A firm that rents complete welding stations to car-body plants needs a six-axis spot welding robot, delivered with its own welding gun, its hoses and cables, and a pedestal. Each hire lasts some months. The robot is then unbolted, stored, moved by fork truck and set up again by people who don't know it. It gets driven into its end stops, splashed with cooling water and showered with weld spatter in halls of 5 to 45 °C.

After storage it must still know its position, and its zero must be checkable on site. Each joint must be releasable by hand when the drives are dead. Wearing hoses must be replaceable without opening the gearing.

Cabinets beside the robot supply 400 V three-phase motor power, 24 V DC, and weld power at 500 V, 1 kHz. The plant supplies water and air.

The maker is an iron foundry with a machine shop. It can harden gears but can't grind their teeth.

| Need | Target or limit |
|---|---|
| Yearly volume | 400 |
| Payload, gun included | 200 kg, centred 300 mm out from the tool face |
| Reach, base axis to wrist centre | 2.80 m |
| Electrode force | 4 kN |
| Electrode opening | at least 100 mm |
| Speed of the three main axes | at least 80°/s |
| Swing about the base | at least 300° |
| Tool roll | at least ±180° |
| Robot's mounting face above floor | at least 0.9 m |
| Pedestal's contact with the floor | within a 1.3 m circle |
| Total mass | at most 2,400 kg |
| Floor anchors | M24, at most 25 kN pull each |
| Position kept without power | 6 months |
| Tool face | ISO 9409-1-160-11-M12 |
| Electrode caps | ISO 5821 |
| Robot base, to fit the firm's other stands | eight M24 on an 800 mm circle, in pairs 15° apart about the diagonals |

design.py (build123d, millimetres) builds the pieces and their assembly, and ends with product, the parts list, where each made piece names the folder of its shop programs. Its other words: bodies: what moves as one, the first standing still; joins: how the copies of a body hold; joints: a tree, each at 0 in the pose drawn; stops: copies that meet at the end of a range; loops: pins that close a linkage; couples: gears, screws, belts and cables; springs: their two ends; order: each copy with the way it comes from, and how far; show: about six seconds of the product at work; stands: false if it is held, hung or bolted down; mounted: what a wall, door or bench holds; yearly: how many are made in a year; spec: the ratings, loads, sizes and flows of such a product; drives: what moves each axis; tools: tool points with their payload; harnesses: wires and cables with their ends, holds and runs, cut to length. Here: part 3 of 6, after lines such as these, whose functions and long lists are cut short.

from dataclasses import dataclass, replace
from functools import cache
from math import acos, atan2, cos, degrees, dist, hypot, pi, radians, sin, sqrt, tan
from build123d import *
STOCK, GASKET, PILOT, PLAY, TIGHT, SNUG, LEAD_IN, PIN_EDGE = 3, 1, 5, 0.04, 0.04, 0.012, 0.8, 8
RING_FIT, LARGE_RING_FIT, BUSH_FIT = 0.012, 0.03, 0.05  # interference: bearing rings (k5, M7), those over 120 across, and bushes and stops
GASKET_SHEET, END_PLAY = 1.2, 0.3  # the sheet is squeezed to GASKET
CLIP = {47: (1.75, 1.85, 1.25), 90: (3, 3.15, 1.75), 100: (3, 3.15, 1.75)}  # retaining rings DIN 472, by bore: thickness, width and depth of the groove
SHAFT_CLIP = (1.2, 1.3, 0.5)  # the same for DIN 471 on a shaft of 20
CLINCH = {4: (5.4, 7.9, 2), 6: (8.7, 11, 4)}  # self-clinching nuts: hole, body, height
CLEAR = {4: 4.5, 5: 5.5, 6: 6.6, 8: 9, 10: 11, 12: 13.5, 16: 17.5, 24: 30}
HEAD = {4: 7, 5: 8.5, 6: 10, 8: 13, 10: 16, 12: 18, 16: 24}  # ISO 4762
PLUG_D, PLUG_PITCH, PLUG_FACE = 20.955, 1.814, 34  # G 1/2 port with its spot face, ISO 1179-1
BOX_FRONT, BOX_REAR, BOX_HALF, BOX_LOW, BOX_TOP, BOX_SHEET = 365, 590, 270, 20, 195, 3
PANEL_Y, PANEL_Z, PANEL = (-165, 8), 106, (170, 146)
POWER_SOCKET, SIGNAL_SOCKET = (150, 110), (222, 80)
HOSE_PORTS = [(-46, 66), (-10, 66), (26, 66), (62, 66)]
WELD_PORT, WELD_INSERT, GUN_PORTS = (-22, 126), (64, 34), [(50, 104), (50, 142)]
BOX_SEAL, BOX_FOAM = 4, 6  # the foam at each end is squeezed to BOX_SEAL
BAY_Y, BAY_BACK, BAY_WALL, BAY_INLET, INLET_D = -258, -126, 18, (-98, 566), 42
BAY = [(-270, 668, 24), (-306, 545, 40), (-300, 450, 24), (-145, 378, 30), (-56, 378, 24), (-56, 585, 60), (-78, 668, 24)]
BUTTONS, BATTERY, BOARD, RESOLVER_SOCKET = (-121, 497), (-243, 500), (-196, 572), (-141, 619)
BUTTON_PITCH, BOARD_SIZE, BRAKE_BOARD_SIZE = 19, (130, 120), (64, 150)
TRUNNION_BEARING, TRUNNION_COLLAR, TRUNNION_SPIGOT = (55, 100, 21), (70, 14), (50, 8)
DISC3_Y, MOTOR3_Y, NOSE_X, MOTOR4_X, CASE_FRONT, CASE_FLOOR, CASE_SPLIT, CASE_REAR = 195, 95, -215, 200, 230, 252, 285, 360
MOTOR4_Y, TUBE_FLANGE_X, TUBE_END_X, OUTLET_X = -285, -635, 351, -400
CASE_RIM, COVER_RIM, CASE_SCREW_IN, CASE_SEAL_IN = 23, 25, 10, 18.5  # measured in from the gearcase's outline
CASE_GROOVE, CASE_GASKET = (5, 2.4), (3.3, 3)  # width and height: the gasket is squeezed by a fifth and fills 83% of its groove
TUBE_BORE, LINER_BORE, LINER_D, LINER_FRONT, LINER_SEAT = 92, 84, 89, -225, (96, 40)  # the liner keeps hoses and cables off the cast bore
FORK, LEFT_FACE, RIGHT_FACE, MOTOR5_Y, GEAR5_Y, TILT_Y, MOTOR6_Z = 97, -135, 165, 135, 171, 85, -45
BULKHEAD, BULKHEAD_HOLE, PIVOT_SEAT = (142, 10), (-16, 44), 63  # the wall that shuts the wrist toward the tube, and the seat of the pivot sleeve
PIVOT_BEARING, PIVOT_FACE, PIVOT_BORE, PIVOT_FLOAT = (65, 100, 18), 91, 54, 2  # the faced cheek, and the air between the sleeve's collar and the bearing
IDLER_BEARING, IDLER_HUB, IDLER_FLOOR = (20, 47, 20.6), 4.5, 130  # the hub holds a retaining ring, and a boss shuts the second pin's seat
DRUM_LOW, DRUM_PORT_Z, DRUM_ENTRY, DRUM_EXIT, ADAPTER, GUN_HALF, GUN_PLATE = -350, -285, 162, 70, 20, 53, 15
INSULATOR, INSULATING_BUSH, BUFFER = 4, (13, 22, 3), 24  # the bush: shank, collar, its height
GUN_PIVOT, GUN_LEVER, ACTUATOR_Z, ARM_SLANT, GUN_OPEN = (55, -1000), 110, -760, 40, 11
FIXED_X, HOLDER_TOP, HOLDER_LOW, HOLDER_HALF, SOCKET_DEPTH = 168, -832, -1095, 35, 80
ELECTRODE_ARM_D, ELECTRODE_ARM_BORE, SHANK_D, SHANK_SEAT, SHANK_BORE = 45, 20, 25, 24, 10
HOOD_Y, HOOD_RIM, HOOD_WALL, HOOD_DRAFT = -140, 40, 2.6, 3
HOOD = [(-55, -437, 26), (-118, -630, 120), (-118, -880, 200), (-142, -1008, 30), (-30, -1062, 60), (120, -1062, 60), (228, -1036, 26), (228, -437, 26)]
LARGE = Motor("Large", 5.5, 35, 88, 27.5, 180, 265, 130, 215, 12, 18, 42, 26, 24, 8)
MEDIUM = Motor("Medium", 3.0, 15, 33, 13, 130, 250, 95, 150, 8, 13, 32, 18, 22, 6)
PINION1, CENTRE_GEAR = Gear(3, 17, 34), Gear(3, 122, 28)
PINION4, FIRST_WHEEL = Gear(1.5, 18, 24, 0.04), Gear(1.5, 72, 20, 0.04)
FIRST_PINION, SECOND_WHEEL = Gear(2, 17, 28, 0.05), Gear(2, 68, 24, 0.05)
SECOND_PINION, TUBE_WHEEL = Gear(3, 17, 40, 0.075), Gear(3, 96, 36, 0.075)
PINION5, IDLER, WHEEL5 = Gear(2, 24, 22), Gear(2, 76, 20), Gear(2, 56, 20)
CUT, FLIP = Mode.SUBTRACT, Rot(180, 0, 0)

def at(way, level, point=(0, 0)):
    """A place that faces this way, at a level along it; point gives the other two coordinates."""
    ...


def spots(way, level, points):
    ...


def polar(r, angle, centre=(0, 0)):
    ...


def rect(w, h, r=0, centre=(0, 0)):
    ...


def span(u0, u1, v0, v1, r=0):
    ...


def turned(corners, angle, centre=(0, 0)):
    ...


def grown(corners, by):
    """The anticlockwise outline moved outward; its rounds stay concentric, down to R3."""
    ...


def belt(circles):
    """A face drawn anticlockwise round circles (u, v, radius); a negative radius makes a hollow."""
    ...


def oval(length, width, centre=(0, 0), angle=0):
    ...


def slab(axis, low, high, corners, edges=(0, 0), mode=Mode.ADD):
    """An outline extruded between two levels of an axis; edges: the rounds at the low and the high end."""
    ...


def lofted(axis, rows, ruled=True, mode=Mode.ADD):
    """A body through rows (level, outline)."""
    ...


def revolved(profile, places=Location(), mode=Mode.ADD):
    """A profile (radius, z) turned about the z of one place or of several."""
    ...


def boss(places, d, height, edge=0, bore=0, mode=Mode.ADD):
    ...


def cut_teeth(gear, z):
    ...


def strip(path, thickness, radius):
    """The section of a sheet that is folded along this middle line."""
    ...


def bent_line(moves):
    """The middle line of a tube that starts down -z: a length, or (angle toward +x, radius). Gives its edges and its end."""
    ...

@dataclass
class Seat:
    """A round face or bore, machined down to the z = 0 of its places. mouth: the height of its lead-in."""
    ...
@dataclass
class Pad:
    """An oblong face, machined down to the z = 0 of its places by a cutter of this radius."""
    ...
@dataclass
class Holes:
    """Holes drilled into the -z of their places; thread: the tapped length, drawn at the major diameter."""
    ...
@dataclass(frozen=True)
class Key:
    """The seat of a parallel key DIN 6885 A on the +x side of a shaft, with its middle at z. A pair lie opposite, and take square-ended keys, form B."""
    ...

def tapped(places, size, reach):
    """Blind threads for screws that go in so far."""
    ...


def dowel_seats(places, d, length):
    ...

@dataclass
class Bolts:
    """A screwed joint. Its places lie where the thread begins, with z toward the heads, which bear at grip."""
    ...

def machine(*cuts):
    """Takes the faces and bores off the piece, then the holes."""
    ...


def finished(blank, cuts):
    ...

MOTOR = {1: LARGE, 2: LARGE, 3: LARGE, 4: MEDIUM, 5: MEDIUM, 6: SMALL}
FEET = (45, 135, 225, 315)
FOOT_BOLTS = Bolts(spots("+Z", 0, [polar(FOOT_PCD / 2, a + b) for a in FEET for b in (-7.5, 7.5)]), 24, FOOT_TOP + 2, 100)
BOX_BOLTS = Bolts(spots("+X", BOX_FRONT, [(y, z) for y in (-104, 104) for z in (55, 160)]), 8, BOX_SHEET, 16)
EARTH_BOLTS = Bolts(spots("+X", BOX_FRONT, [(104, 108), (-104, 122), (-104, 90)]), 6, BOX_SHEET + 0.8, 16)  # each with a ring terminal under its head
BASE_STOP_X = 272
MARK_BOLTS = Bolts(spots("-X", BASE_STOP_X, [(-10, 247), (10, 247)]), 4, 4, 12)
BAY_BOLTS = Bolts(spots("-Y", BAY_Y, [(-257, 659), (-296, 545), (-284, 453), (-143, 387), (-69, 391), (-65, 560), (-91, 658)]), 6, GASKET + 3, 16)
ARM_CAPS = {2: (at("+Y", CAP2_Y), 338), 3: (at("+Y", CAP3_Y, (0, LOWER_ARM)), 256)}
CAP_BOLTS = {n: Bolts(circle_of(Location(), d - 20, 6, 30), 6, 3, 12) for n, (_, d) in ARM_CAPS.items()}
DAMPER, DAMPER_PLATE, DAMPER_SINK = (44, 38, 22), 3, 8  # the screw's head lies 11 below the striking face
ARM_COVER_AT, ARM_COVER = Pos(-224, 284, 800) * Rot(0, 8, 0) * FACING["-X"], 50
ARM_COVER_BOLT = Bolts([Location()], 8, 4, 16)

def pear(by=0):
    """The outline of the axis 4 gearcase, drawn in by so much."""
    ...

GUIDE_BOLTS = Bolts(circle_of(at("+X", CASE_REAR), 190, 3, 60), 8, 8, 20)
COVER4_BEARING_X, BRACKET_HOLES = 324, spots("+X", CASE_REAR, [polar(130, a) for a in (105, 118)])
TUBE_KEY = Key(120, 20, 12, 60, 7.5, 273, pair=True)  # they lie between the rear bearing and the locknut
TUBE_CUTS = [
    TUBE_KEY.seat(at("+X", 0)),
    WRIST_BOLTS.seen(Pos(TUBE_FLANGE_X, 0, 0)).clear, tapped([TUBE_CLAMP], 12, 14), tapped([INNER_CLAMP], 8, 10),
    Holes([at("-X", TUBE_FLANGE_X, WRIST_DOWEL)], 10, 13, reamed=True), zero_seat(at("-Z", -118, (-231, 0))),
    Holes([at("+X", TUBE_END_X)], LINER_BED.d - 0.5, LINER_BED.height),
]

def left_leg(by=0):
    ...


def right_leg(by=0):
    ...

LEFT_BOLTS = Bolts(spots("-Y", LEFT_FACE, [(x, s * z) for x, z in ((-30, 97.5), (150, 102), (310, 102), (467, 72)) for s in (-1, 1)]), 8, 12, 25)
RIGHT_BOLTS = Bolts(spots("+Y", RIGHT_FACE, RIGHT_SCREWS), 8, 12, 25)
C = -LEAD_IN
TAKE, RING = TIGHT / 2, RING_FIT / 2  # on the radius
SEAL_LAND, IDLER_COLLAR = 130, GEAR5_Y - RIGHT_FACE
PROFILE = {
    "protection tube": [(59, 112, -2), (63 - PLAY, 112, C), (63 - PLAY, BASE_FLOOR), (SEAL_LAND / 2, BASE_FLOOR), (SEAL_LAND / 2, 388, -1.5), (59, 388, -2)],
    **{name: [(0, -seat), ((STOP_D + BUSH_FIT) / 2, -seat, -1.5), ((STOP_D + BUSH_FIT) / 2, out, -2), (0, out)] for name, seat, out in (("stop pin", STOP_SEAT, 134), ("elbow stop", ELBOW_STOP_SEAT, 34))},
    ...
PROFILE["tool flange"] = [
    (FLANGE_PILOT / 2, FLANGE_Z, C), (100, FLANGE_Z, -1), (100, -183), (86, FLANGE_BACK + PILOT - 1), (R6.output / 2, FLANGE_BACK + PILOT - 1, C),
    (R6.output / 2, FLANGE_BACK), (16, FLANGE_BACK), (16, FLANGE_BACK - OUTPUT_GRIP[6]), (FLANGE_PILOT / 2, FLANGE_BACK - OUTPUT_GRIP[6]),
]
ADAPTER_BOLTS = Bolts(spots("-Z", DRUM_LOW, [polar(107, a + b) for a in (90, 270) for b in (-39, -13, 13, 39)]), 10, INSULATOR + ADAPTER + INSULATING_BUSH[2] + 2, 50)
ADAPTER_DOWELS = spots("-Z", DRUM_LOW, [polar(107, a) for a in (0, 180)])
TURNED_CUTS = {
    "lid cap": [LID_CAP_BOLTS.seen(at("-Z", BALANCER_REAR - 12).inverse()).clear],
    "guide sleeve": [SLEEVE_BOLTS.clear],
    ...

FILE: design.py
def turning(name):
    with BuildPart() as piece:
        revolved(PROFILE[name])
        machine(*TURNED_CUTS.get(name, []))
        if name in RING_GROOVES:
            revolved(span(*RING_GROOVES[name]), mode=CUT)
        if name in TEETH:
            cut_teeth(*TEETH[name])
        if name in KEYS:
            key = KEYS[name]
            slab("Z", -10, 40, span(-key.roof * key.pair, key.roof, -key.width / 2, key.width / 2), mode=CUT)
    return piece.part


def motor_pinion(gear, motor, reach):
    """Teeth from z = 0, and a shank that is chilled to go into the motor's shaft, and grips as it warms; reach: from the motor's flange to the far end of the teeth."""
    neck, shoulder, shank = gear.r - 1.25 * gear.module - 0.625, reach - motor.stub, (motor.socket + SNUG) / 2
    neck = min(neck, motor.shaft / 2)
    return [(0, 0), (gear.tip, 0), (gear.tip, gear.width), (neck, gear.width), (neck, shoulder), (shank, shoulder), (shank, shoulder + 28, C), (0, shoulder + 28)]


def wheel_blank(gear, bore):
    return [(bore / 2, 0, C), (gear.tip, 0), (gear.tip, gear.width), (bore / 2, gear.width, C)]


PINION_REACH = {1: 101, 4: 80, 5: 57}
JOURNAL, FRONT_PLANE, REAR_PLANE = 12.5 + RING, 258, 297
FIRST_BORE, SECOND_BORE, TUBE_WHEEL_BORE, IDLER_BORE, WHEEL5_BORE = 28, 38, 120, IDLER_BEARING[1] - RING_FIT, 20
SECOND_SEAT, SECOND_END = SECOND_BORE + 0.05, REAR_PLANE + SECOND_WHEEL.width  # the wheel is shrunk at 150 C onto the chilled shaft, and its key only backs the fit up

PROFILE |= {
    "axis 1 pinion": motor_pinion(PINION1, LARGE, PINION_REACH[1]),
    "axis 4 pinion": motor_pinion(PINION4, MEDIUM, PINION_REACH[4]),
    "axis 5 pinion": motor_pinion(PINION5, MEDIUM, PINION_REACH[5]),
    "first shaft": [(0, 237), (JOURNAL, 237, C), (JOURNAL, CASE_FLOOR), (FIRST_BORE / 2 + TAKE, CASE_FLOOR, -0.5), (FIRST_BORE / 2 + TAKE, 295), (FIRST_PINION.tip, 295), (FIRST_PINION.tip, 323), (14.4, 323), (14.4, COVER4_BEARING_X), (JOURNAL, COVER4_BEARING_X), (JOURNAL, 339, C), (0, 339)],
    "second shaft": [(0, 237), (JOURNAL, 237, C), (JOURNAL, CASE_FLOOR), (16, CASE_FLOOR), (16, 257), (SECOND_PINION.tip, 257), (SECOND_PINION.tip, REAR_PLANE), (SECOND_SEAT / 2, REAR_PLANE), (SECOND_SEAT / 2, SECOND_END, C), (16, SECOND_END), (16, COVER4_BEARING_X, C), (JOURNAL, COVER4_BEARING_X), (JOURNAL, 339, C), (0, 339)],
    "first wheel": [(FIRST_BORE / 2, 0, C), (FIRST_WHEEL.tip, 0), (FIRST_WHEEL.tip, FIRST_WHEEL.width), (24, FIRST_WHEEL.width), (24, 37, -1), (FIRST_BORE / 2, 37, C)],
    "second wheel": wheel_blank(SECOND_WHEEL, SECOND_BORE),
    "tube wheel": [(TUBE_WHEEL_BORE / 2, -6, C), (70, -6), (70, 0), (TUBE_WHEEL.tip, 0), (TUBE_WHEEL.tip, TUBE_WHEEL.width), (TUBE_WHEEL_BORE / 2, TUBE_WHEEL.width, C)],
    "idler": [
        (IDLER_BORE / 2, -IDLER_HUB, C), (30, -IDLER_HUB, -0.5), (30, 0), (IDLER.tip, 0), (IDLER.tip, IDLER.width),
        (30, IDLER.width), (30, 24, -0.5), (21, 24), (21, IDLER_BEARING[2]), (IDLER_BORE / 2, IDLER_BEARING[2]),
    ],
    "axis 5 wheel": wheel_blank(WHEEL5, WHEEL5_BORE),
}
TEETH = {
    "axis 1 pinion": (PINION1, 0), "axis 4 pinion": (PINION4, 0), "axis 5 pinion": (PINION5, 0), "first shaft": (FIRST_PINION, 295), "second shaft": (SECOND_PINION, 257),
    "first wheel": (FIRST_WHEEL, 0), "second wheel": (SECOND_WHEEL, 0), "tube wheel": (TUBE_WHEEL, 0), "idler": (IDLER, 0), "axis 5 wheel": (WHEEL5, 0),
}
KEYS = {
    "first wheel": Key(FIRST_BORE, 8, 7, 28, 4, 276), "second wheel": Key(SECOND_BORE, 10, 8, 20, 5, 310),
    "tube wheel": TUBE_KEY, "axis 5 wheel": Key(WHEEL5_BORE, 6, 6, 16, 3.5, -16),
}
PIN_CLIP_Z = IDLER_COLLAR + IDLER_BEARING[2]
RING_GROOVES = {  # the radii of seat and floor, and both flanks
    "idler": (IDLER_BORE / 2, IDLER_BEARING[1] / 2 + CLIP[IDLER_BEARING[1]][2], -CLIP[IDLER_BEARING[1]][1], 0),
    "idler pin": (IDLER_BEARING[0] / 2 + RING, IDLER_BEARING[0] / 2 - SHAFT_CLIP[2], PIN_CLIP_Z, PIN_CLIP_Z + SHAFT_CLIP[1]),
}


def cross_hole(motor, d, z):
    return Holes([at("+X", d / 2 + 1, (0, z))], motor.pin, d + 3, reamed=True)


TURNED_CUTS |= {f"axis {n} pinion": [cross_hole(MOTOR[n], MOTOR[n].socket, reach - MOTOR[n].stub + PIN_EDGE)] for n, reach in PINION_REACH.items()}
TURNED_CUTS |= {f"{stage} shaft": [KEYS[f"{stage} wheel"].seat()] for stage in ("first", "second")}


def make_protection_tube():
    return turning("protection tube")


def make_stop_pin():
    return turning("stop pin")


def make_elbow_stop():
    return turning("elbow stop")


def make_trunnion():
    return turning("trunnion")


def make_eccentric_bush():
    return turning("eccentric bush")


def make_lid_cap():
    return turning("lid cap")


def make_piston():
    return turning("piston")


def make_piston_rod():
    return turning("piston rod")


def make_guide_sleeve():
    return turning("guide sleeve")


def make_tool_flange():
    return turning("tool flange")


def make_pivot_sleeve():
    return turning("pivot sleeve")


def make_tube_liner():
    return turning("tube liner")


def make_idler_pin():
    return turning("idler pin")


def make_crank_pin():
    return turning("crank pin")


def make_clamp_post():
    return turning("clamp post")


def make_coil_peg():
    return turning("coil peg")


def make_dress_drum():
    return turning("dress drum")


def make_axis_1_pinion():
    return turning("axis 1 pinion")


def make_axis_4_pinion():
    return turning("axis 4 pinion")


def make_axis_5_pinion():
    return turning("axis 5 pinion")


def make_first_shaft():
    return turning("first shaft")


def make_second_shaft():
    return turning("second shaft")


def make_first_wheel():
    return turning("first wheel")


def make_second_wheel():
    return turning("second wheel")


def make_tube_wheel():
    return turning("tube wheel")


def make_idler():
    return turning("idler")


def make_axis_5_wheel():
    return turning("axis 5 wheel")


# ---------------------------------------------------------------- sheet pieces, gaskets and plastic guards

MID = BOX_SHEET / 2
TRAY_PATH = [(BOX_FRONT + MID, BOX_TOP), (BOX_FRONT + MID, BOX_LOW + MID), (BOX_REAR - MID, BOX_LOW + MID), (BOX_REAR - MID, BOX_TOP - MID), (BOX_REAR - 30, BOX_TOP - MID)]
BOX_HOOD_PATH = [(s * (BOX_HALF + BOX_SEAL + MID), z) for s, z in ((-1, BOX_LOW), (-1, BOX_TOP + MID), (1, BOX_TOP + MID), (1, BOX_LOW))]
BOX_HOOD_BOLTS = Bolts(spots("+Z", BOX_TOP, [(BOX_REAR - 20, y) for y in (-240, 0, 240)]), 6, BOX_SHEET, 12)
PANEL_BOLTS = [Bolts(spots("+X", BOX_REAR, [c[:2] for c in rect(PANEL[0] - 20, PANEL[1] - 20, 0, (y, PANEL_Z))]), 6, BOX_SHEET, 12) for y in PANEL_Y]
SOCKET_BOLTS = Bolts(spots("+X", BOX_REAR, [c[:2] for c in rect(32, 103, 0, POWER_SOCKET)]), 4, 4, 10)  # heavy-duty housing, size 16 B
WELD_BOLTS = Bolts(spots("+X", BOX_REAR + BOX_SHEET, [c[:2] for c in rect(66, 52, 0, WELD_PORT)]), 4, 4, 10)
# A channel shuts each end of the tray; the hood is screwed to it through a foam gasket
BOX_MID, END_HALF, END_LEVELS = (BOX_FRONT + BOX_REAR) / 2, (BOX_REAR - BOX_FRONT) / 2 - BOX_SHEET, (62, 166)
BOX_ENDS = [Pos(BOX_MID, 0, 0) * Rot(0, 0, a) for a in (0, 180)]
END_PATH = [(s * (END_HALF - MID), BOX_HALF - y) for s, y in ((-1, 22), (-1, MID), (1, MID), (1, 22))]
CORNER_BOLTS = [Bolts(spots(way, s * END_HALF, [(BOX_HALF - 13, z) for z in END_LEVELS]), 6, BOX_SHEET, 12) for way, s in (("-X", -1), ("+X", 1))]
END_BOLTS = Bolts(spots("+Y", BOX_HALF, [(x, END_LEVELS[0]) for x in (-75, 75)]), 6, BOX_SEAL + BOX_SHEET, 16)
END_CUTS = [bolts.clinched for bolts in (*CORNER_BOLTS, END_BOLTS)]
TRAY_BOLTS = [BOX_HOOD_BOLTS, *PANEL_BOLTS, SOCKET_BOLTS]
TRAY_CUTS = [bolts.clinched for bolts in TRAY_BOLTS]


def box_tray_blank():
    with BuildPart() as tray:
        slab("Y", -BOX_HALF, BOX_HALF, strip(TRAY_PATH, BOX_SHEET, BOX_SHEET))
        slab("X", BOX_FRONT, BOX_FRONT + BOX_SHEET, span(-84, 84, 38, 168, 16), mode=CUT)
        for window in [*(rect(PANEL[0] - 24, PANEL[1] - 34, 14, (y, PANEL_Z)) for y in PANEL_Y), rect(35, 86, 2, POWER_SOCKET)]:
            slab("X", BOX_REAR - BOX_SHEET, BOX_REAR, window, mode=CUT)
        boss(at("-X", BOX_REAR, SIGNAL_SOCKET), 25, BOX_SHEET, mode=CUT)
        machine(BOX_BOLTS.clear, EARTH_BOLTS.clear, *[bolts.seen(end).clear for bolts in CORNER_BOLTS for end in BOX_ENDS])
    return tray.part


def make_box_tray():
    return finished(box_tray_blank(), TRAY_CUTS)


def make_box_hood():
    with BuildPart() as hood:
        slab("X", BOX_FRONT + 1, BOX_REAR + 6, strip(BOX_HOOD_PATH, BOX_SHEET, BOX_SHEET))
        machine(BOX_HOOD_BOLTS.clear, *[END_BOLTS.seen(end).clear for end in BOX_ENDS])
    return hood.part


def box_end_blank():
    with BuildPart() as end:
        slab("Z", BOX_LOW + 7, BOX_TOP - 7, strip(END_PATH, BOX_SHEET, BOX_SHEET))
    return end.part


def make_box_end():
    return finished(box_end_blank(), END_CUTS)


def make_box_gasket():
    with BuildPart() as sheet:
        slab("Y", *[BOX_HALF + (BOX_SEAL + side * BOX_FOAM) / 2 for side in (-1, 1)], span(-END_HALF - BOX_SHEET, END_HALF + BOX_SHEET, BOX_LOW, BOX_TOP, 3))
        machine(replace(END_BOLTS.clear, depth=END_BOLTS.length))
    return sheet.part


def box_panel(k, ports=()):
    with BuildPart() as panel:
        slab("X", BOX_REAR, BOX_REAR + BOX_SHEET, rect(*PANEL, 10, (PANEL_Y[k], PANEL_Z)))
        machine(PANEL_BOLTS[k].clear, *[Seat(spots("+X", BOX_REAR, points), d, BOX_SHEET) for points, d in ports])
    return panel.part


def make_blank_panel():
    return box_panel(0)


def media_panel_blank():
    with BuildPart() as panel:
        add(box_panel(1, [(HOSE_PORTS, 21), (GUN_PORTS, 25)]))
        slab("X", BOX_REAR, BOX_REAR + BOX_SHEET, grown(rect(*WELD_INSERT, 3, WELD_PORT), 0.5), mode=CUT)
    return panel.part


def make_media_panel():
    return finished(media_panel_blank(), [WELD_BOLTS.clinched])


GUARD_BOLTS = Bolts(spots("-Y", BAY_Y - GASKET - 3, [(BUTTONS[0], BUTTONS[1] + z) for z in (-66, 66)]), 4, GASKET + 3, 10)
BATTERY_BOLTS = Bolts(spots("-Y", BAY_Y - GASKET - 3, [(BATTERY[0], BATTERY[1] + z) for z in (-30, 30)]), 4, GASKET + 3, 10)
BRAKE_POSTS = spots("+Y", BAY_Y - GASKET, [c[:2] for c in rect(BRAKE_BOARD_SIZE[0] - 12, 88, 0, BUTTONS)])
BAY_COVER_CUTS = [GUARD_BOLTS.clinched, BATTERY_BOLTS.clinched]
BAY_FACE, PILLAR = BAY_Y - GASKET - 3, 11  # the buttons end 1 short of their membrane
GUARD_RIM, BATTERY_RIM, BATTERY_WINDOW = rect(42, 154, 16, BUTTONS), rect(56, 74, 5, BATTERY), rect(42, 46, 4, BATTERY)
GUARD_GATE = (max(corner[0] for corner in GUARD_RIM), BAY_FACE - GASKET, BUTTONS[1])  # on the side wall, so that its vestige stays off the membrane
BUTTON_SPOTS = [(BUTTONS[0], BUTTONS[1] + (k - 2.5) * BUTTON_PITCH) for k in range(6)]


def bay_cover_blank():
    with BuildPart() as cover:
        slab("Y", BAY_Y - GASKET - 3, BAY_Y - GASKET, BAY)
        for window in (oval(116, 20, BUTTONS, 90), BATTERY_WINDOW):
            slab("Y", BAY_Y - 5, BAY_Y, window, mode=CUT)
        machine(BAY_BOLTS.clear, Holes(BRAKE_POSTS, CLEAR[4], 4), Seat([at("-Y", BAY_Y, RESOLVER_SOCKET)], 16, 5))
    return cover.part


def make_compartment_cover():
    return finished(bay_cover_blank(), BAY_COVER_CUTS)


def make_battery_lid():
    with BuildPart() as lid:
        slab("Y", BAY_FACE - GASKET - 3, BAY_FACE - GASKET, BATTERY_RIM)
        machine(BATTERY_BOLTS.clear)
    return lid.part


def make_button_guard():
    face, rim = BAY_FACE - GASKET, GUARD_RIM
    with BuildPart() as guard:
        lofted("Y", [(face, rim), (face - 14, grown(rim, -0.4))])
        lofted("Y", [(face - 3, grown(rim, -3.4)), (face - 14, grown(rim, -3))], mode=CUT)
        fillet(guard.faces().sort_by(Axis.Y)[0].edges(), 1)
        machine(GUARD_BOLTS.clear, Seat(spots("-Y", face, BUTTON_SPOTS), 15, 4))
    return guard.part


def gasket(axis, low, outer, inner, bolts, *more):
    """As cut, amid the gap that it is squeezed into."""
    faces = [low + (GASKET + side * GASKET_SHEET) / 2 for side in (-1, 1)]
    with BuildPart() as sheet:
        slab(axis, *faces, outer)
        if inner:
            slab(axis, *faces, inner, mode=CUT)
        machine(bolts.clear, *more)
    return sheet.part


def make_battery_gasket():
    return gasket("Y", BAY_FACE - GASKET, BATTERY_RIM, BATTERY_WINDOW, BATTERY_BOLTS)


def make_button_membrane():
    return gasket("Y", BAY_FACE - GASKET, GUARD_RIM, None, GUARD_BOLTS)  # the buttons are pressed through it


def make_compartment_gasket():
    return gasket("Y", BAY_Y - GASKET, BAY, grown(BAY, -BAY_WALL), BAY_BOLTS)


def make_gearcase_gasket():
    """It lies against the outer wall of its groove, where the oil presses it."""
    (width, height), wall = CASE_GASKET, CASE_SEAL_IN - CASE_GROOVE[0] / 2
    faces = [CASE_SPLIT + (CASE_GROOVE[1] + side * height) / 2 for side in (-1, 1)]
    with BuildPart() as sheet:
        slab("X", *faces, pear(wall))
        slab("X", *faces, pear(wall + width), mode=CUT)
    return sheet.part


def make_cable_cover_gasket():
    return gasket("Y", LEFT_FACE - GASKET, left_leg(), left_leg(20), LEFT_BOLTS)


def make_gear_cover_gasket():
    return gasket("Y", RIGHT_FACE, right_leg(), right_leg(21), RIGHT_BOLTS)


GROMMET_D = 64


def hub_cap(n):
    with BuildPart() as cap:
        boss(Location(), ARM_CAPS[n][1], CAP_BOLTS[n].grip, bore=GROMMET_D)
        machine(CAP_BOLTS[n].clear)
    return cap.part


def make_shoulder_cap():
    return hub_cap(2)


def make_elbow_cap():
    return hub_cap(3)


def make_zero_mark():
    """Its notch shows the zero of axis 1."""
    with BuildPart() as mark:
        slab("X", BASE_STOP_X - MARK_BOLTS.grip, BASE_STOP_X, [(-18, 240, 2), (18, 240, 2), (18, 276, 2), (3, 276), (0, 271, 0.5), (-3, 276), (-18, 276, 2)])
        machine(MARK_BOLTS.clear)
    return mark.part


def make_arm_cover():
    with BuildPart() as cover:
        slab("Z", 0, ARM_COVER_BOLT.grip, rect(ARM_COVER, ARM_COVER, 6))
        machine(ARM_COVER_BOLT.clear)
    return cover.part


GUIDE_CUTS = [Seat([at("-X", CASE_REAR)], 250, STOCK + 1), GUIDE_BOLTS.sunk(70), GUIDE_BOLTS.clear]


def cable_guide_casting():
    """The black drum behind the gearcase: a funnel into the arm tube, open below for the harness."""
    with BuildPart() as guide:
        revolved([(LINER_BORE / 2, -STOCK), (120, -STOCK), (120, 74, 10), (92, 74, 2), (92, 68, 2), (114, 68, 5), (114, 10, 3), (64, 10, 3), (60, 20, 4), (LINER_BORE / 2, 20, 12)], at("+X", CASE_REAR))
        slab("X", CASE_REAR + 10, CASE_REAR + 80, [(-44, -66), (-100, -150), (100, -150), (44, -66)], mode=CUT)
    return guide.part


def make_cable_guide():
    return finished(cable_guide_casting(), GUIDE_CUTS)


OUTLET_BOLTS = Bolts(spots("-Y", -106, [(OUTLET_X + x, z) for x in (-36, 36) for z in (-49.5, 49.5)]), 5, 3, 12)
TUBE_CUTS.append(OUTLET_BOLTS.tapped)


def make_outlet_guard():
    with BuildPart() as guard:
        rows = lambda *widths: [(y, oval(width + 78, width, (OUTLET_X, 0))) for y, width in widths]
        lofted("Y", rows((-109, 113), (-106, 114)))
        lofted("Y", rows((-106, 85), (-78, 84)))
        lofted("Y", rows((-109, 82), (-107, 79), (-78, 78)), mode=CUT)
        machine(OUTLET_BOLTS.clear)
    return guard.part


def bare_board(size, posts):
    with BuildPart() as board:
        slab("Z", 0, 1.6, rect(*size))
        boss(spots("+Z", 0, [c[:2] for c in posts]), 4.3, 1.6, mode=CUT)
    return board.part


BOARD_HOLES, BRAKE_BOARD_HOLES = rect(BOARD_SIZE[0] - 12, BOARD_SIZE[1] - 12), rect(BRAKE_BOARD_SIZE[0] - 12, 88)


def make_measurement_board():
    return bare_board(BOARD_SIZE, BOARD_HOLES)


def make_brake_release_board():
    return bare_board(BRAKE_BOARD_SIZE, BRAKE_BOARD_HOLES)


# ---------------------------------------------------------------- spot welding gun

ADAPTER_TOP = DRUM_LOW - INSULATOR
BRACKET_TOP, BRACKET_LOW, BRACKET_LONG = ADAPTER_TOP - ADAPTER, -530, 120
BRACKET_BOLTS = Bolts(spots("+Z", BRACKET_TOP, [(x, y) for x in (-44, 0, 44) for y in (-32, 32)]), 12, ADAPTER, 45)
BRACKET_DOWELS = spots("+Z", BRACKET_TOP, [(-46, 0), (46, 0)])
# The holder's dowels alone take the 2.6 kN m of a weld: 11.3 kN each, 56 MPa in shear and 47 on their seats
PLATE_DOWELS = {"bracket": ((12, 24), [(-38, -490), (46, -490)]), "holder": ((16, 30), [(FIXED_X, -850), (FIXED_X, -974)])}
SIDE_DOWELS = {k: dowel_seats([p for way, s in (("-Y", -1), ("+Y", 1)) for p in spots(way, s * GUN_HALF, points)], *size) for k, (size, points) in PLATE_DOWELS.items()}
PLATE_SCREWS = {"bracket": [(x, z) for x in (-18, 42) for z in (-466, -514)], "transformer": [(x, z) for x in (86, 184) for z in (-540, -800)], "holder": [(FIXED_X, -880), (FIXED_X, -944)]}
PLATE_BOLTS = {(way, k): Bolts(spots(way, s * GUN_HALF, points), 12, GUN_PLATE, 35) for way, s in (("-Y", -1), ("+Y", 1)) for k, points in PLATE_SCREWS.items()}
ACTUATOR = (GUN_PIVOT[0] - GUN_LEVER, ACTUATOR_Z)
ROD_PIN = (ACTUATOR[0], GUN_PIVOT[1])
MANIFOLD, TRANSFORMER_PLUGS = (135, -720), [(135, -555), (135, -616)]
MANIFOLD_SPOTS = [(MANIFOLD[0] + x, MANIFOLD[1] + 12) for x in (-54, -18, 18, 54)]  # water out, water in, air, spare
TERMINAL_BOLTS = Bolts(spots("+X", FIXED_X + 42, [(y, z) for y in (-20, 20) for z in (-846, -872)]), 8, 10, 25)
MANIFOLD_BOLTS = Bolts(spots("+Y", GUN_HALF + GUN_PLATE, [(MANIFOLD[0] + x, MANIFOLD[1] - 12) for x in (-36, 36)]), 8, 44, 55)
PLATE_EDGE, PLATE_REAR = -95.5, 208
GUN_PLATE_OUTLINE = [(-46, -450, 14), (PLATE_EDGE, -660, 60), (PLATE_EDGE, -800, 30), (-4, -880, 40), (6, -1036, 40), (112, -1052, 30), (PLATE_REAR, -990, 30), (PLATE_REAR, -450, 14)]
GUN_PLATE_CUTS = [
    Holes(spots("+Y", GUN_HALF + GUN_PLATE, [GUN_PIVOT, ACTUATOR]), 25, GUN_PLATE + 2, reamed=True), Holes(MANIFOLD_BOLTS.places, 8, GUN_PLATE + 7, GUN_PLATE + 4),
    *[bolts.clear for (way, _), bolts in PLATE_BOLTS.items() if way == "+Y"], Holes(spots("+Y", GUN_HALF + GUN_PLATE, MANIFOLD_SPOTS[:2]), 14, GUN_PLATE + 2),
    *[Holes(spots("+Y", GUN_HALF + GUN_PLATE, points), d, GUN_PLATE + 2, reamed=True) for (d, _), points in PLATE_DOWELS.values()],
]
ADAPTER_CUTS = [
    Holes([p * at("-Z", INSULATOR) for p in ADAPTER_BOLTS.places], INSULATING_BUSH[0] + 0.5, ADAPTER + 1), BRACKET_BOLTS.clear,
    Holes([p * at("-Z", INSULATOR) for p in ADAPTER_DOWELS], 10, 14, reamed=True), Holes([p * Pos(0, 0, ADAPTER) for p in BRACKET_DOWELS], 10, ADAPTER + 2, reamed=True),
]
BRACKET_CUTS = [BRACKET_BOLTS.tapped, PLATE_BOLTS["-Y", "bracket"].tapped, PLATE_BOLTS["+Y", "bracket"].tapped, Holes(BRACKET_DOWELS, 10, 11, reamed=True), SIDE_DOWELS["bracket"]]
PROFILE["gun adapter"] = [(0, BRACKET_TOP), (125, BRACKET_TOP, -3), (125, ADAPTER_TOP, -1), (0, ADAPTER_TOP)]
TURNED_CUTS["gun adapter"] = ADAPTER_CUTS


def make_gun_adapter():
    return turning("gun adapter")


def make_gun_insulator():
    with BuildPart() as ring:
        boss(at("-Z", DRUM_LOW), 244, INSULATOR, bore=180)
        boss(ADAPTER_BOLTS.places + ADAPTER_DOWELS, CLEAR[10], INSULATOR, mode=CUT)
    return ring.part


def gun_bracket_blank():
    with BuildPart() as bracket:
        slab("Z", BRACKET_LOW, BRACKET_TOP, rect(BRACKET_LONG, 2 * GUN_HALF))
    return bracket.part


def make_gun_bracket():
    return finished(gun_bracket_blank(), BRACKET_CUTS)


def gun_plate_blank():
    with BuildPart() as plate:
        slab("Y", GUN_HALF, GUN_HALF + GUN_PLATE, GUN_PLATE_OUTLINE)
        for window in (oval(150, 56, (-26, -616), 66), rect(58, 124, 12, (135, -572)), oval(90, 50, (76, -895), 90)):
            slab("Y", GUN_HALF, GUN_HALF + GUN_PLATE, window, mode=CUT)
    return plate.part


def make_gun_plate():
    return finished(gun_plate_blank(), GUN_PLATE_CUTS)


FIXED_SOCKET = Pos(FIXED_X, 0, HOLDER_LOW)  # an arm leaves its socket along -z
MOVING_SOCKET = Pos(GUN_PIVOT[0], 0, GUN_PIVOT[1]) * Rot(0, ARM_SLANT, 0) * Pos(12, 0, -140)
PINCH_BOLTS = Bolts(spots("-Y", 3, [(31, 18), (31, 54)]), 8, HOLDER_HALF + 3, 60)


def arm_socket(place):
    """A bore for the electrode arm, slit, and drawn shut by two screws."""
    bolts = PINCH_BOLTS.seen(place)
    return [
        Seat([place * at("-Z", SOCKET_DEPTH)], ELECTRODE_ARM_D, SOCKET_DEPTH, SOCKET_DEPTH), Pad([place * at("+X", 18, (0, 34))], 6, 84, 25, 2.99),
        Holes(bolts.heads, CLEAR[8], HOLDER_HALF - 2), Holes([p * Pos(0, 0, 3 - HOLDER_HALF) * FLIP for p in bolts.places], 8, HOLDER_HALF + 2, HOLDER_HALF),
    ]


HOLDER_CUTS = [Pad([at(way, s * HOLDER_HALF, (FIXED_X + 5, -1050)) for way, s in (("-Y", -1), ("+Y", 1))], 100, 120, 20, 10), *arm_socket(FIXED_SOCKET), PLATE_BOLTS["-Y", "holder"].tapped, PLATE_BOLTS["+Y", "holder"].tapped, SIDE_DOWELS["holder"], TERMINAL_BOLTS.tapped]


def fixed_holder_blank():
    with BuildPart() as holder:
        slab("Z", HOLDER_LOW, HOLDER_TOP, span(FIXED_X - 32, FIXED_X + 42, -GUN_HALF, GUN_HALF))
    return holder.part


def make_fixed_holder():
    return finished(fixed_holder_blank(), HOLDER_CUTS)


LEVER_TOP, SHUNT_T = GUN_PIVOT[1] + 42, 10
SHUNT_BOLTS = {"lever": Bolts([at("+Z", LEVER_TOP, (86, y)) for y in (-16, 16)], 8, SHUNT_T, 25), "transformer": Bolts([at("-Z", HOLDER_TOP, (112, y)) for y in (-16, 16)], 8, SHUNT_T, 25)}
LEVER_CUTS = [
    Seat([at("+Y", -HOLDER_HALF - 0.5, centre) for centre in (GUN_PIVOT, ROD_PIN)], 36, 2 * HOLDER_HALF + 0.5, 2 * HOLDER_HALF + 0.5),
    *arm_socket(MOVING_SOCKET), SHUNT_BOLTS["lever"].tapped,
]


def gun_lever_blank():
    nose = [tuple((MOVING_SOCKET * Pos(x, 0, z)).position)[::2] for x, z in ((-34, 26), (-34, 0), (42, 0), (42, 130))]
    with BuildPart() as lever:
        slab("Y", -HOLDER_HALF, HOLDER_HALF, [(ROD_PIN[0] - 34, LEVER_TOP, 32), (ROD_PIN[0] - 34, -1024, 32), (*nose[1], 4), (*nose[2], 2), (*nose[3], 30), (108, LEVER_TOP, 6)])
    return lever.part


def make_gun_lever():
    return finished(gun_lever_blank(), LEVER_CUTS)


PROFILE |= {  # pressed in, each closes by 0.04 and runs with 0.1
    name: [(bore / 2, -30, -0.5), (18 + TAKE, -30, C), (18 + TAKE, 0), (collar, 0), (collar, height, -0.5), (bore / 2, height, -0.5)]
    for name, bore, collar, height in (("pivot bush", 25.16, 30, 17.9), ("rod bush", 25.1, 24, 2.9))
}


def make_pivot_bush():
    return turning("pivot bush")  # insulates the moving arm


def make_rod_bush():
    return turning("rod bush")


# A shank is chilled and shrunk in with BUSH_FIT: 45 to 78 MPa all round, of which a 4 kN weld takes 28 off at the mouth, so the seat stays shut and watertight
SHANK_GRIP, CAP_SEAT, CAP_GRIP, CAP_GAP = 60, 12, 9, 2
BENDS = {
    "fixed electrode arm": [120, (-8, 160), 120, (8, 160), 192],
    "moving electrode arm": [276, (32, 120), 68, (8, 120), 50.7],
    "fixed shank": [SHANK_GRIP + 20, (-90, 40), 6],
    "moving shank": [SHANK_GRIP + 20, (90 - GUN_OPEN, 40), 112],  # the caps stand in line when the gun is shut
}
# Water enters an arm by its rear port, runs down a feed tube to the cap, and comes back round the tube to the front port
WATER_PORTS, FEED_COLLAR = spots("+Y", ELECTRODE_ARM_D / 2, [(0, -96), (0, -118)]), -103


def bent_tube(moves, d, bore):
    with BuildPart() as tube:
        with BuildSketch():
            Circle(d / 2)
            Circle(bore / 2, mode=CUT)
        sweep(path=Wire(bent_line(moves)[0]))
    return tube.part


def shank_seat(name):
    return Holes([bent_line(BENDS[name])[1] * FLIP], SHANK_SEAT, SHANK_GRIP + 2, reamed=True)


def cap_seat(name):
    return Holes([bent_line(BENDS[name])[1] * FLIP], CAP_SEAT, CAP_GRIP + 1, reamed=True)


WATER_CUTS = [Holes(WATER_PORTS, 10, 21, 18), tapped([Location()], 22, 22)]


def electrode_arm(name):
    return finished(bent_tube(BENDS[name], ELECTRODE_ARM_D, ELECTRODE_ARM_BORE), [shank_seat(name), *WATER_CUTS])


def electrode_shank(name):
    with BuildPart() as shank:
        add(bent_tube(BENDS[name], SHANK_D, SHANK_BORE))
        boss(FLIP, SHANK_D + 2, SHANK_GRIP, bore=SHANK_SEAT + BUSH_FIT, mode=CUT)
        machine(cap_seat(name))
    return shank.part


def make_fixed_electrode_arm():
    return electrode_arm("fixed electrode arm")


def make_moving_electrode_arm():
    return electrode_arm("moving electrode arm")


def make_fixed_shank():
    return electrode_shank("fixed shank")


def make_moving_shank():
    return electrode_shank("moving shank")


HOOD_CENTRE, HOOD_RINGS, TRANSFORMER_X, TRANSFORMER_TOP = (36, -715), (108, 82), (62, 210), -505
HOOD_BEADS = [  # length, middle, angle
    (500, (186, -735), 90), *[(length, (HOOD_CENTRE[0] + 16 + s * 24, z), 90) for length, z in ((84, -526), (104, -922)) for s in (-1, 1)],
    *[(58, (HOOD_CENTRE[0] + 16 + s * 74, z), s * a) for z, a in ((-573, -22), (-523, -22), (-860, 22), (-910, 22), (-960, 22)) for s in (-1, 1)],
]

# Rubber mounts carry the hood by both sides: four on the transformer and holder, two on the edge of the near plate
BUFFERS, EDGE_BUFFERS = spots("+X", TRANSFORMER_X[1], [(24, z) for z in (-650, -720, -790, -905)]), spots("-X", PLATE_EDGE, [(-GUN_HALF - GUN_PLATE / 2, z) for z in (-680, -775)])
NEAR_PLATE, HOOD_WASHER = Pos(0, -2 * GUN_HALF - GUN_PLATE, 0), (6.4, 18, 1.6)
HOOD_BOLTS = [Bolts([p * Pos(0, 0, BUFFER) for p in side], 6, HOOD_WALL + 0.5 + HOOD_WASHER[2], 12) for side in (BUFFERS, EDGE_BUFFERS)]
HOLDER_CUTS.append(tapped(BUFFERS[3:], 6, 8))
GUN_PLATE_CUTS.append(tapped([NEAR_PLATE.inverse() * p for p in EDGE_BUFFERS], 6, 8))
HOOD_CUTS = [
    Pad([at("+Y", -73, (69, -437))], 296, 140, 115, 10), Pad([at("+Y", -76.5, (56, -1050))], 330, 90, 118.5, 10), *[bolts.clear for bolts in HOOD_BOLTS],
]


def hood_body(wall, past=0):
    rim = HOOD_RIM + past
    with BuildPart() as body:
        lofted("Y", [(y, grown(HOOD, (y - HOOD_Y) * tan(radians(HOOD_DRAFT)) - wall)) for y in (HOOD_Y + wall, rim)])
        fillet(body.faces().sort_by(Axis.Y)[0].edges(), 20 - wall)
        # a thumb hollow in the rear corner
        revolved([(0, -10), (24 + wall, -10), (19 + wall, 56 + wall, 14 + wall), (0, 56 + wall)], at("+Y", HOOD_Y, (243, -694)), CUT)
        # stiffening beads: two rings, a pair of bars between chevrons above and below them, and one down the side
        half = 9 - wall / 3
        for r in HOOD_RINGS:
            revolved([(r - half, 0), (r + half, 0), (r + half - 5, 2.5), (r - half + 5, 2.5)], at("-Y", HOOD_Y + wall, HOOD_CENTRE))
        for length, centre, angle in HOOD_BEADS:
            lofted("Y", [(HOOD_Y + wall - rise, oval(length + 2 * w, 2 * w, centre, angle)) for rise, w in ((0, half), (2.5, half - 5))])
    return body.part


def gun_hood_blank():
    with BuildPart() as hood:
        add(hood_body(0))
        add(hood_body(HOOD_WALL, 1), mode=CUT)
    return hood.part


def make_gun_hood():
    return finished(gun_hood_blank(), HOOD_CUTS)


SHIELD_SCREWS, KEEPER = [(22, -955), (125, -1010)], (GUN_PIVOT[0] + 23, GUN_PIVOT[1])  # the pivot pin is shut in between the shield and a keeper washer
SHIELD_SEAT, SHIELD_FRONT, SHIELD_RIM, SHIELD_WALL, SHIELD_FLANGE, SHIELD_TOP = -GUN_HALF - GUN_PLATE, -134, -48, 5, 7, -1072
SHIELD = [(-172, -1006, 17), (-168, -1076, 60), (-84, -1130, 90), (98, -1136, 26), (130, SHIELD_TOP, 17), (-36, SHIELD_TOP, 70)]
SHIELD_BOLTS = Bolts(spots("-Y", SHIELD_SEAT, SHIELD_SCREWS), 8, SHIELD_FLANGE - 1.5, 20)  # on spot faces
SHIELD_CUTS = [Pad([at("+Y", HOOD_RIM, (-140, -1068))], 100, 140), Pad([at("+Y", SHIELD_SEAT, (72, -998))], 170, 142), SHIELD_BOLTS.sunk(3), SHIELD_BOLTS.clear]
KEEPER_BOLT = Bolts([at("+Y", GUN_HALF + GUN_PLATE, KEEPER)], 8, 3, 16)
GUN_PLATE_CUTS.append(Holes(spots("+Y", GUN_HALF + GUN_PLATE, [*SHIELD_SCREWS, KEEPER]), 8, GUN_PLATE + 7, GUN_PLATE + 4))


def spatter_shield_casting():
    """The black cowl under the hood: it covers the lever's nose and wraps round its front."""
    collar, rim = [(-46, -1110, 8), (-36, -1154, 12), (22, -1164, 14), (74, -1124, 8)], HOOD_RIM + STOCK
    with BuildPart() as shield:
        slab("Y", SHIELD_FRONT, rim, SHIELD, (16, 0))
        slab("Y", SHIELD_RIM - 34, SHIELD_RIM, collar, (7, 0))
        slab("Y", SHIELD_FRONT + SHIELD_WALL, rim, grown(SHIELD, -SHIELD_WALL), (16 - SHIELD_WALL, 0), mode=CUT)
        slab("Y", SHIELD_RIM - 34 + SHIELD_WALL, SHIELD_RIM, grown(collar, -SHIELD_WALL), (2, 0), mode=CUT)
        # room for the lever and the moving arm, and for the gun's side plate
        slab("Z", -1170, -1000, [(-104, SHIELD_RIM, 12), (140, SHIELD_RIM), (140, rim), (-104, rim)], mode=CUT)
        slab("Y", SHIELD_SEAT - 1, SHIELD_RIM + 20, span(-84, 140, SHIELD_TOP - 22, -1000, 12), mode=CUT)
        # the flange that holds it, with a raised seat
        slab("Y", SHIELD_SEAT - SHIELD_FLANGE, SHIELD_SEAT - 1, [(-30, SHIELD_TOP - 4), (104, SHIELD_TOP - 4), (142, -1024, 14), (142, -990, 14), (40, -938, 14), (4, -938, 14)])
        slab("Y", SHIELD_SEAT - 2, SHIELD_SEAT + STOCK, belt([(*SHIELD_SCREWS[0], 12), (30, -1030, 12), (*SHIELD_SCREWS[1], 12)]))
    return shield.part


def make_spatter_shield():
    return finished(spatter_shield_casting(), SHIELD_CUTS)


HOSE_BRACKET_BOLTS = Bolts(spots("+X", PLATE_REAR, [(GUN_HALF + GUN_PLATE / 2, z) for z in (-670, -920)]), 6, 4, 16)
HOSE_TIE = (116, -895)
GUN_PLATE_CUTS.append(HOSE_BRACKET_BOLTS.tapped)


def make_hose_bracket():
    """It stands behind the hood, guards the manifold, and carries the electrodes' supply hose."""
    faces, foot = (PLATE_REAR, PLATE_REAR + HOSE_BRACKET_BOLTS.grip), GUN_HALF + 1
    with BuildPart() as bracket:
        slab("X", *faces, [(foot, -946, 4), (152, -946, 14), (152, -700, 30), (124, -650, 14), (foot, -650, 4)])
        slab("X", *faces, oval(96, 40, (HOSE_TIE[0], -802), 90), mode=CUT)
        boss(at("+X", PLATE_REAR, HOSE_TIE), 22, HOSE_BRACKET_BOLTS.grip, mode=CUT)
        machine(HOSE_BRACKET_BOLTS.clear)
    return bracket.part


# ---------------------------------------------------------------- bought parts


def hexagon(across):
    return [polar(across / sqrt(3), a) for a in range(0, 360, 60)]


def ring_of(profile, *cuts):
    with BuildPart() as ring:
        revolved(profile)
        machine(*cuts)
    return ring.part


def make_screw(d, length):
    with BuildPart() as screw:
        revolved([(0, -length), (d / 2, -length, -0.6), (d / 2, 0), (HEAD[d] / 2, 0), (HEAD[d] / 2, d, -d / 10), (0, d)])
        slab("Z", 0.45 * d, d, hexagon(round(0.82 * d)), mode=CUT)
    return screw.part


def make_foot_bolt():
    with BuildPart() as bolt:
        boss(FLIP, 24, FOOT_BOLTS.length, -0.6)
        slab("Z", 0, 15, hexagon(36))
    return bolt.part


def make_sleeve(bore, d, length):
    """Washers, spacers and bushes."""
    return ring_of(span(bore / 2, d / 2, 0, length))


def make_dowel(d, length):
    return ring_of([(0, 0), (d / 2, 0, -1), (d / 2, length, -1), (0, length)])


def make_diamond_dowel(d, length):
    """Its upper half is relieved along x, and bears on two lands."""
    r, land, shank = d / 2, d / 6, (d + 0.024) / 2  # p6, which is tight in every H7 hole
    with BuildPart() as pin:
        revolved([(0, 0), (shank, 0, -1), (shank, length / 2 - 1), (r - 0.5, length / 2 - 1), (r - 0.5, length / 2), (r, length / 2), (r, length, -1), (0, length)])
        edge = sqrt(r**2 - land**2)
        for s in (1, -1):
            slab("Z", length / 2, length, [(s * land, edge), (s * 0.8 * r, 0), (s * land, -edge), (s * land, -d), (s * d, -d), (s * d, d), (s * land, d)], mode=CUT)
    return pin.part


def make_spring_pin(d, length):
    """Drawn as it sits in its hole."""
    with BuildPart() as pin:
        revolved([(0.3 * d, 0), (d / 2, 0, -1), (d / 2, length, -1), (0.3 * d, length)])
        slab("Z", 0, length, span(-d / 16, d / 16, 0, d), mode=CUT)
    return pin.part


def make_key(key):
    """A single key is drawn with the 0.02 by which its P9 seat grips it."""
    with BuildPart() as piece:
        slab("Z", 0, key.height, rect(key.width, key.length - key.width) if key.pair else oval(key.length - 0.2, key.width + 0.02, angle=90))
    return piece.part


def make_oil_plug():
    with BuildPart() as plug:
        revolved([(0, -12), (PLUG_D / 2, -12, -1), (PLUG_D / 2, 0), (15, 0), (15, 7, -1.5), (0, 7)])
        slab("Z", 0, 7, hexagon(10), mode=CUT)
    return plug.part


def make_o_ring(bore, cord):
    with BuildPart() as ring:
        Torus((bore + cord) / 2, cord / 2)
    return ring.part


def make_shaft_seal(bore, d, width):
    r, out = bore / 2, d / 2
    return ring_of([(r + 1, 0), (out, 0), (out, width), (out - 2, width), (out - 2, 2.5), (r + 3, 2.5), (r + 3, width - 2), (r, width - 2), (r, width - 5)])


def make_bearing_ring(bore, d, width, outer):
    r, out, wall = bore / 2, d / 2, (d - bore) / 8
    a, b = 0.2 * width, 0.8 * width
    if outer:
        return ring_of([(out - 1.3 * wall, 0), (out, 0, -0.8), (out, width, -0.8), (out - 1.3 * wall, width), (out - 1.3 * wall, b), (out - wall, b), (out - wall, a), (out - 1.3 * wall, a)])
    band, edge = out - wall - 0.02, -2.5 if bore > 120 else -0.8
    return ring_of([(r, 0, edge), (r + wall, 0), (r + wall, a + 0.02), (band, a + 0.02), (band, b - 0.02), (r + wall, b - 0.02), (r + wall, width), (r, width, edge)])


def make_locknut(thread, d, width):
    with BuildPart() as nut:
        boss(Location(), d, width, -4, thread)
        for a in FEET:
            slab("Z", 0, width, turned(rect(10, d / 10, 0, (d / 2, 0)), a), mode=CUT)
    return nut.part


def make_circlip(bore):
    thickness, _, depth = CLIP[bore]
    with BuildPart() as clip:
        boss(Location(), bore + 2 * depth, thickness, bore=bore - 12)
        slab("Z", 0, thickness, span(0, bore, -9, 9), mode=CUT)
        boss(spots("+Z", 0, [(bore / 2 - 5, y) for y in (-13, 13)]), 3, thickness, mode=CUT)
    return clip.part


def make_shaft_circlip(d):
    thickness, _, depth = SHAFT_CLIP
    with BuildPart() as clip:
        boss(Location(), d + 7, thickness, bore=d - 2 * depth)
        slab("Z", 0, thickness, span(0, d, -1, 1), mode=CUT)
        boss(spots("+Z", 0, [(d / 2 + 1, y) for y in (-3, 3)]), 2, thickness, mode=CUT)
    return clip.part


def make_grease_nipple():
    with BuildPart() as nipple:
        slab("Z", 0, 3, hexagon(7))
        boss(FLIP, 6, 5.5)
        revolved([(0, -5.5), (1, -5.5), (1, 1.5), (2.5, 3), (0, 3)], mode=CUT)
    return nipple.part


def make_set_screw(d, length):
    with BuildPart() as screw:
        boss(FLIP, d, length, -0.6)
        slab("Z", -0.45 * d, 0, hexagon(d / 2), mode=CUT)
    return screw.part


def make_insulating_bush():
    shank, collar, height = INSULATING_BUSH
    return ring_of([(5.2, 0.5 - ADAPTER), (shank / 2, 0.5 - ADAPTER, -0.4), (shank / 2, 0), (collar / 2, 0), (collar / 2, height), (5.2, height)])


def make_clinch_nut(size):
    hole, body, height = CLINCH[size]
    return ring_of([(size / 2, -0.9), (hole / 2, -0.9), (hole / 2, 0), (body / 2, 0), (body / 2, height), (size / 2, height)])


def make_spacer(length):
    with BuildPart() as spacer:
        slab("Z", 0, length, hexagon(7))
        boss(FLIP, 4, 6)
        boss(Pos(0, 0, length - 8), 4, 8, mode=CUT)
    return spacer.part


def make_pillar(length):
    with BuildPart() as pillar:
        slab("Z", 0, length, hexagon(7))
        boss(Location(), 4, length, mode=CUT)
    return pillar.part


CLAMP = {  # bore, outside, width, height, stud, its length
    "supply": (35, 45, 20, 30, 8, 10), "trunk": (40, 50, 20, 30, 8, 10), "harness": (30, 44, 20, 30, 8, 10), "riser": (26, 36, 20, 30, 8, 10),
    "wrist": (20, 30, 14, 26, 8, 10), "hose": (43, 56, 24, 44, 8, 10), "dress": (52, 76, 36, 48, 12, 14), "guide": (78, 94, 36, 62, 12, 14), "conduit": (79, 108, 50, 60, 12, 14),
}
TWIN_HEIGHT, STRANDS = 40, {"cables": 24, "hoses": -24}  # how high a twin clamp's bores lie, and how far beside its stud
TWIN_BORES = {"Twin clamp": (30, 43), "Twin conduit clamp": (43, 43)}


def make_clamp(kind):
    """A split ring along x on a stud, with a screwed lug on each side."""
    bore, d, width, height, stud, length = CLAMP[kind]
    with BuildPart() as clamp:
        boss(Location(), min(width, 2.2 * stud + 2), height)
        boss(FLIP, stud, length)
        revolved([(0, 0), (d / 2, 0, -1.5), (d / 2, 0.3 * width), (d / 2 - 2, 0.35 * width), (d / 2 - 2, 0.65 * width), (d / 2, 0.7 * width), (d / 2, width, -1.5), (0, width)], at("+X", -width / 2, (0, height)))
        slab("Z", height - d / 8, height + d / 8, rect(0.5 * width, 1.3 * d, 2))
        boss(spots("+Z", height, [(0, s * 0.57 * d) for s in (-1, 1)]), 0.11 * d, 0.22 * d)
        if kind == "conduit":  # a cuff with a band on each side
            for way in ("+X", "-X"):
                revolved([(0, 0), (44, 0), (44, 31), (46, 31), (46, 41), (44, 41), (44, 45, -1), (0, 45)], at(way, 0, (0, height)))
        boss(at("+X", -width, (0, height)), bore, 2 * width, mode=CUT)
        if kind == "guide":  # both mouths are flared
            revolved([(0, 0), (bore / 2 + 4, 0), (bore / 2 + 0.5, 8, 16), (bore / 2 + 0.5, width - 8, 16), (bore / 2 + 4, width), (0, width)], at("+X", -width / 2, (0, height)), CUT)
    return clamp.part


def make_twin_clamp(bores):
    """Two halves, screwed together, that grip the cables and the hoses side by side along x."""
    _, _, width, _, stud, length = CLAMP["dress"]
    with BuildPart() as clamp:
        boss(Location(), 28, 16)
        boss(FLIP, stud, length)
        slab("X", -width / 2, width / 2, rect(104, 56, 20, (0, TWIN_HEIGHT)), (2, 2))
        boss(spots("+Z", TWIN_HEIGHT, [(-8, 0), (8, 0)]), 10, 34)
        for y, bore in zip(STRANDS.values(), bores):
            boss(at("+X", -width, (y, TWIN_HEIGHT)), bore, 2 * width, mode=CUT)
    return clamp.part


def make_grommet():
    r, bore = GROMMET_D / 2, CLAMP["harness"][0] / 2
    return ring_of([(bore, -5, 2), (r + 3, -5, -2), (r + 3, 0), (r, 0), (r, 3), (r + 8, 3), (r + 8, 9, 3), (bore, 9, 2)])


def make_inlet_seal():
    r = INLET_D / 2 + 1.5  # the hole squeezes it
    return ring_of([(13, -19, 1), (r + 2, -19, -1.5), (r + 2, -16), (r, -16), (r, 0), (r + 3, 0), (r + 3, 4, 2), (13, 4, 1)])


def make_bulkhead():
    with BuildPart() as wall:
        boss(Location(), *BULKHEAD)
        boss(at("+Z", 0, BULKHEAD_HOLE), CLAMP["wrist"][0], BULKHEAD[1], mode=CUT)
    return wall.part


PIVOT_HOLES = {"mp": (11, 4.5), "fb": (-11, 6.6)}  # place and bore


def make_pivot_grommet():
    with BuildPart() as grommet:
        boss(Location(), PIVOT_BORE + 1, 12, -1)  # the sleeve squeezes it
        for x, d in PIVOT_HOLES.values():
            boss(Pos(x, 0), d, 12, mode=CUT)
    return grommet.part


PORT_CREST = 74.8 / 2  # M75x1.5-6g, IEC 60423


def make_cable_gland():
    bore = CLAMP["dress"][0] / 2
    with BuildPart() as gland:
        revolved([(0, -36), (PORT_CREST, -36, -1), (PORT_CREST, 8), (42, 8), (42, 24, 6), (0, 24)])
        slab("Z", 0, 8, hexagon(85))
        revolved([(0, -36), (bore + 6, -36), (bore, -26, 12), (bore, 16, 12), (bore + 5, 24), (0, 24)], mode=CUT)
    return gland.part


def make_conduit_socket():
    bell = CLAMP["conduit"][0] / 2
    return ring_of([(29, -36), (PORT_CREST, -36, -1), (PORT_CREST, 0), (46, 0), (46, 10, -2), (42, 10), (42, 16), (48, 16, -2), (48, 40, -3), (bell, 40, -1), (bell, 18), (29, 18, 5)])


def make_end_cap():
    r = TRUNNION_BEARING[1] / 2
    return ring_of([(r - 4, -10), (r, -10, -1), (r, 0, -0.5), (0, 0), (0, -3), (r - 4, -3)])


def make_damper(length, width, height):
    with BuildPart() as damper:
        slab("Z", 0, height, rect(length, width, 5), (0, 3))
        machine(Seat([Pos(0, 0, DAMPER_PLATE)], 16, height), Holes([Pos(0, 0, DAMPER_PLATE)], CLEAR[8], DAMPER_PLATE + 1))
    return damper.part


def make_panel_socket(d, bore=0):
    """A socket or a bulkhead union in a 3 mm panel; z points out of the box."""
    r = d / 2
    face = [(bore / 2, 26)] if bore else [(r - 2, 26), (r - 2, 14), (r - 4, 14), (r - 4, 25), (0, 25)]
    with BuildPart() as socket:
        revolved([(bore / 2, -16), (r, -16), (r, 0), (r + 4, 0), (r + 4, 5, -1), (r, 5), (r, 26, -1), *face])
        slab("Z", -16, -12, rect(bore + 2, 1.5))  # in a union, the bridge that guides its shut-off valve
    return socket.part


def make_socket_nut(d):
    with BuildPart() as nut:
        slab("Z", -BOX_SHEET - 5, -BOX_SHEET, hexagon(d + 6))
        boss(FLIP, d, 10, mode=CUT)
    return nut.part
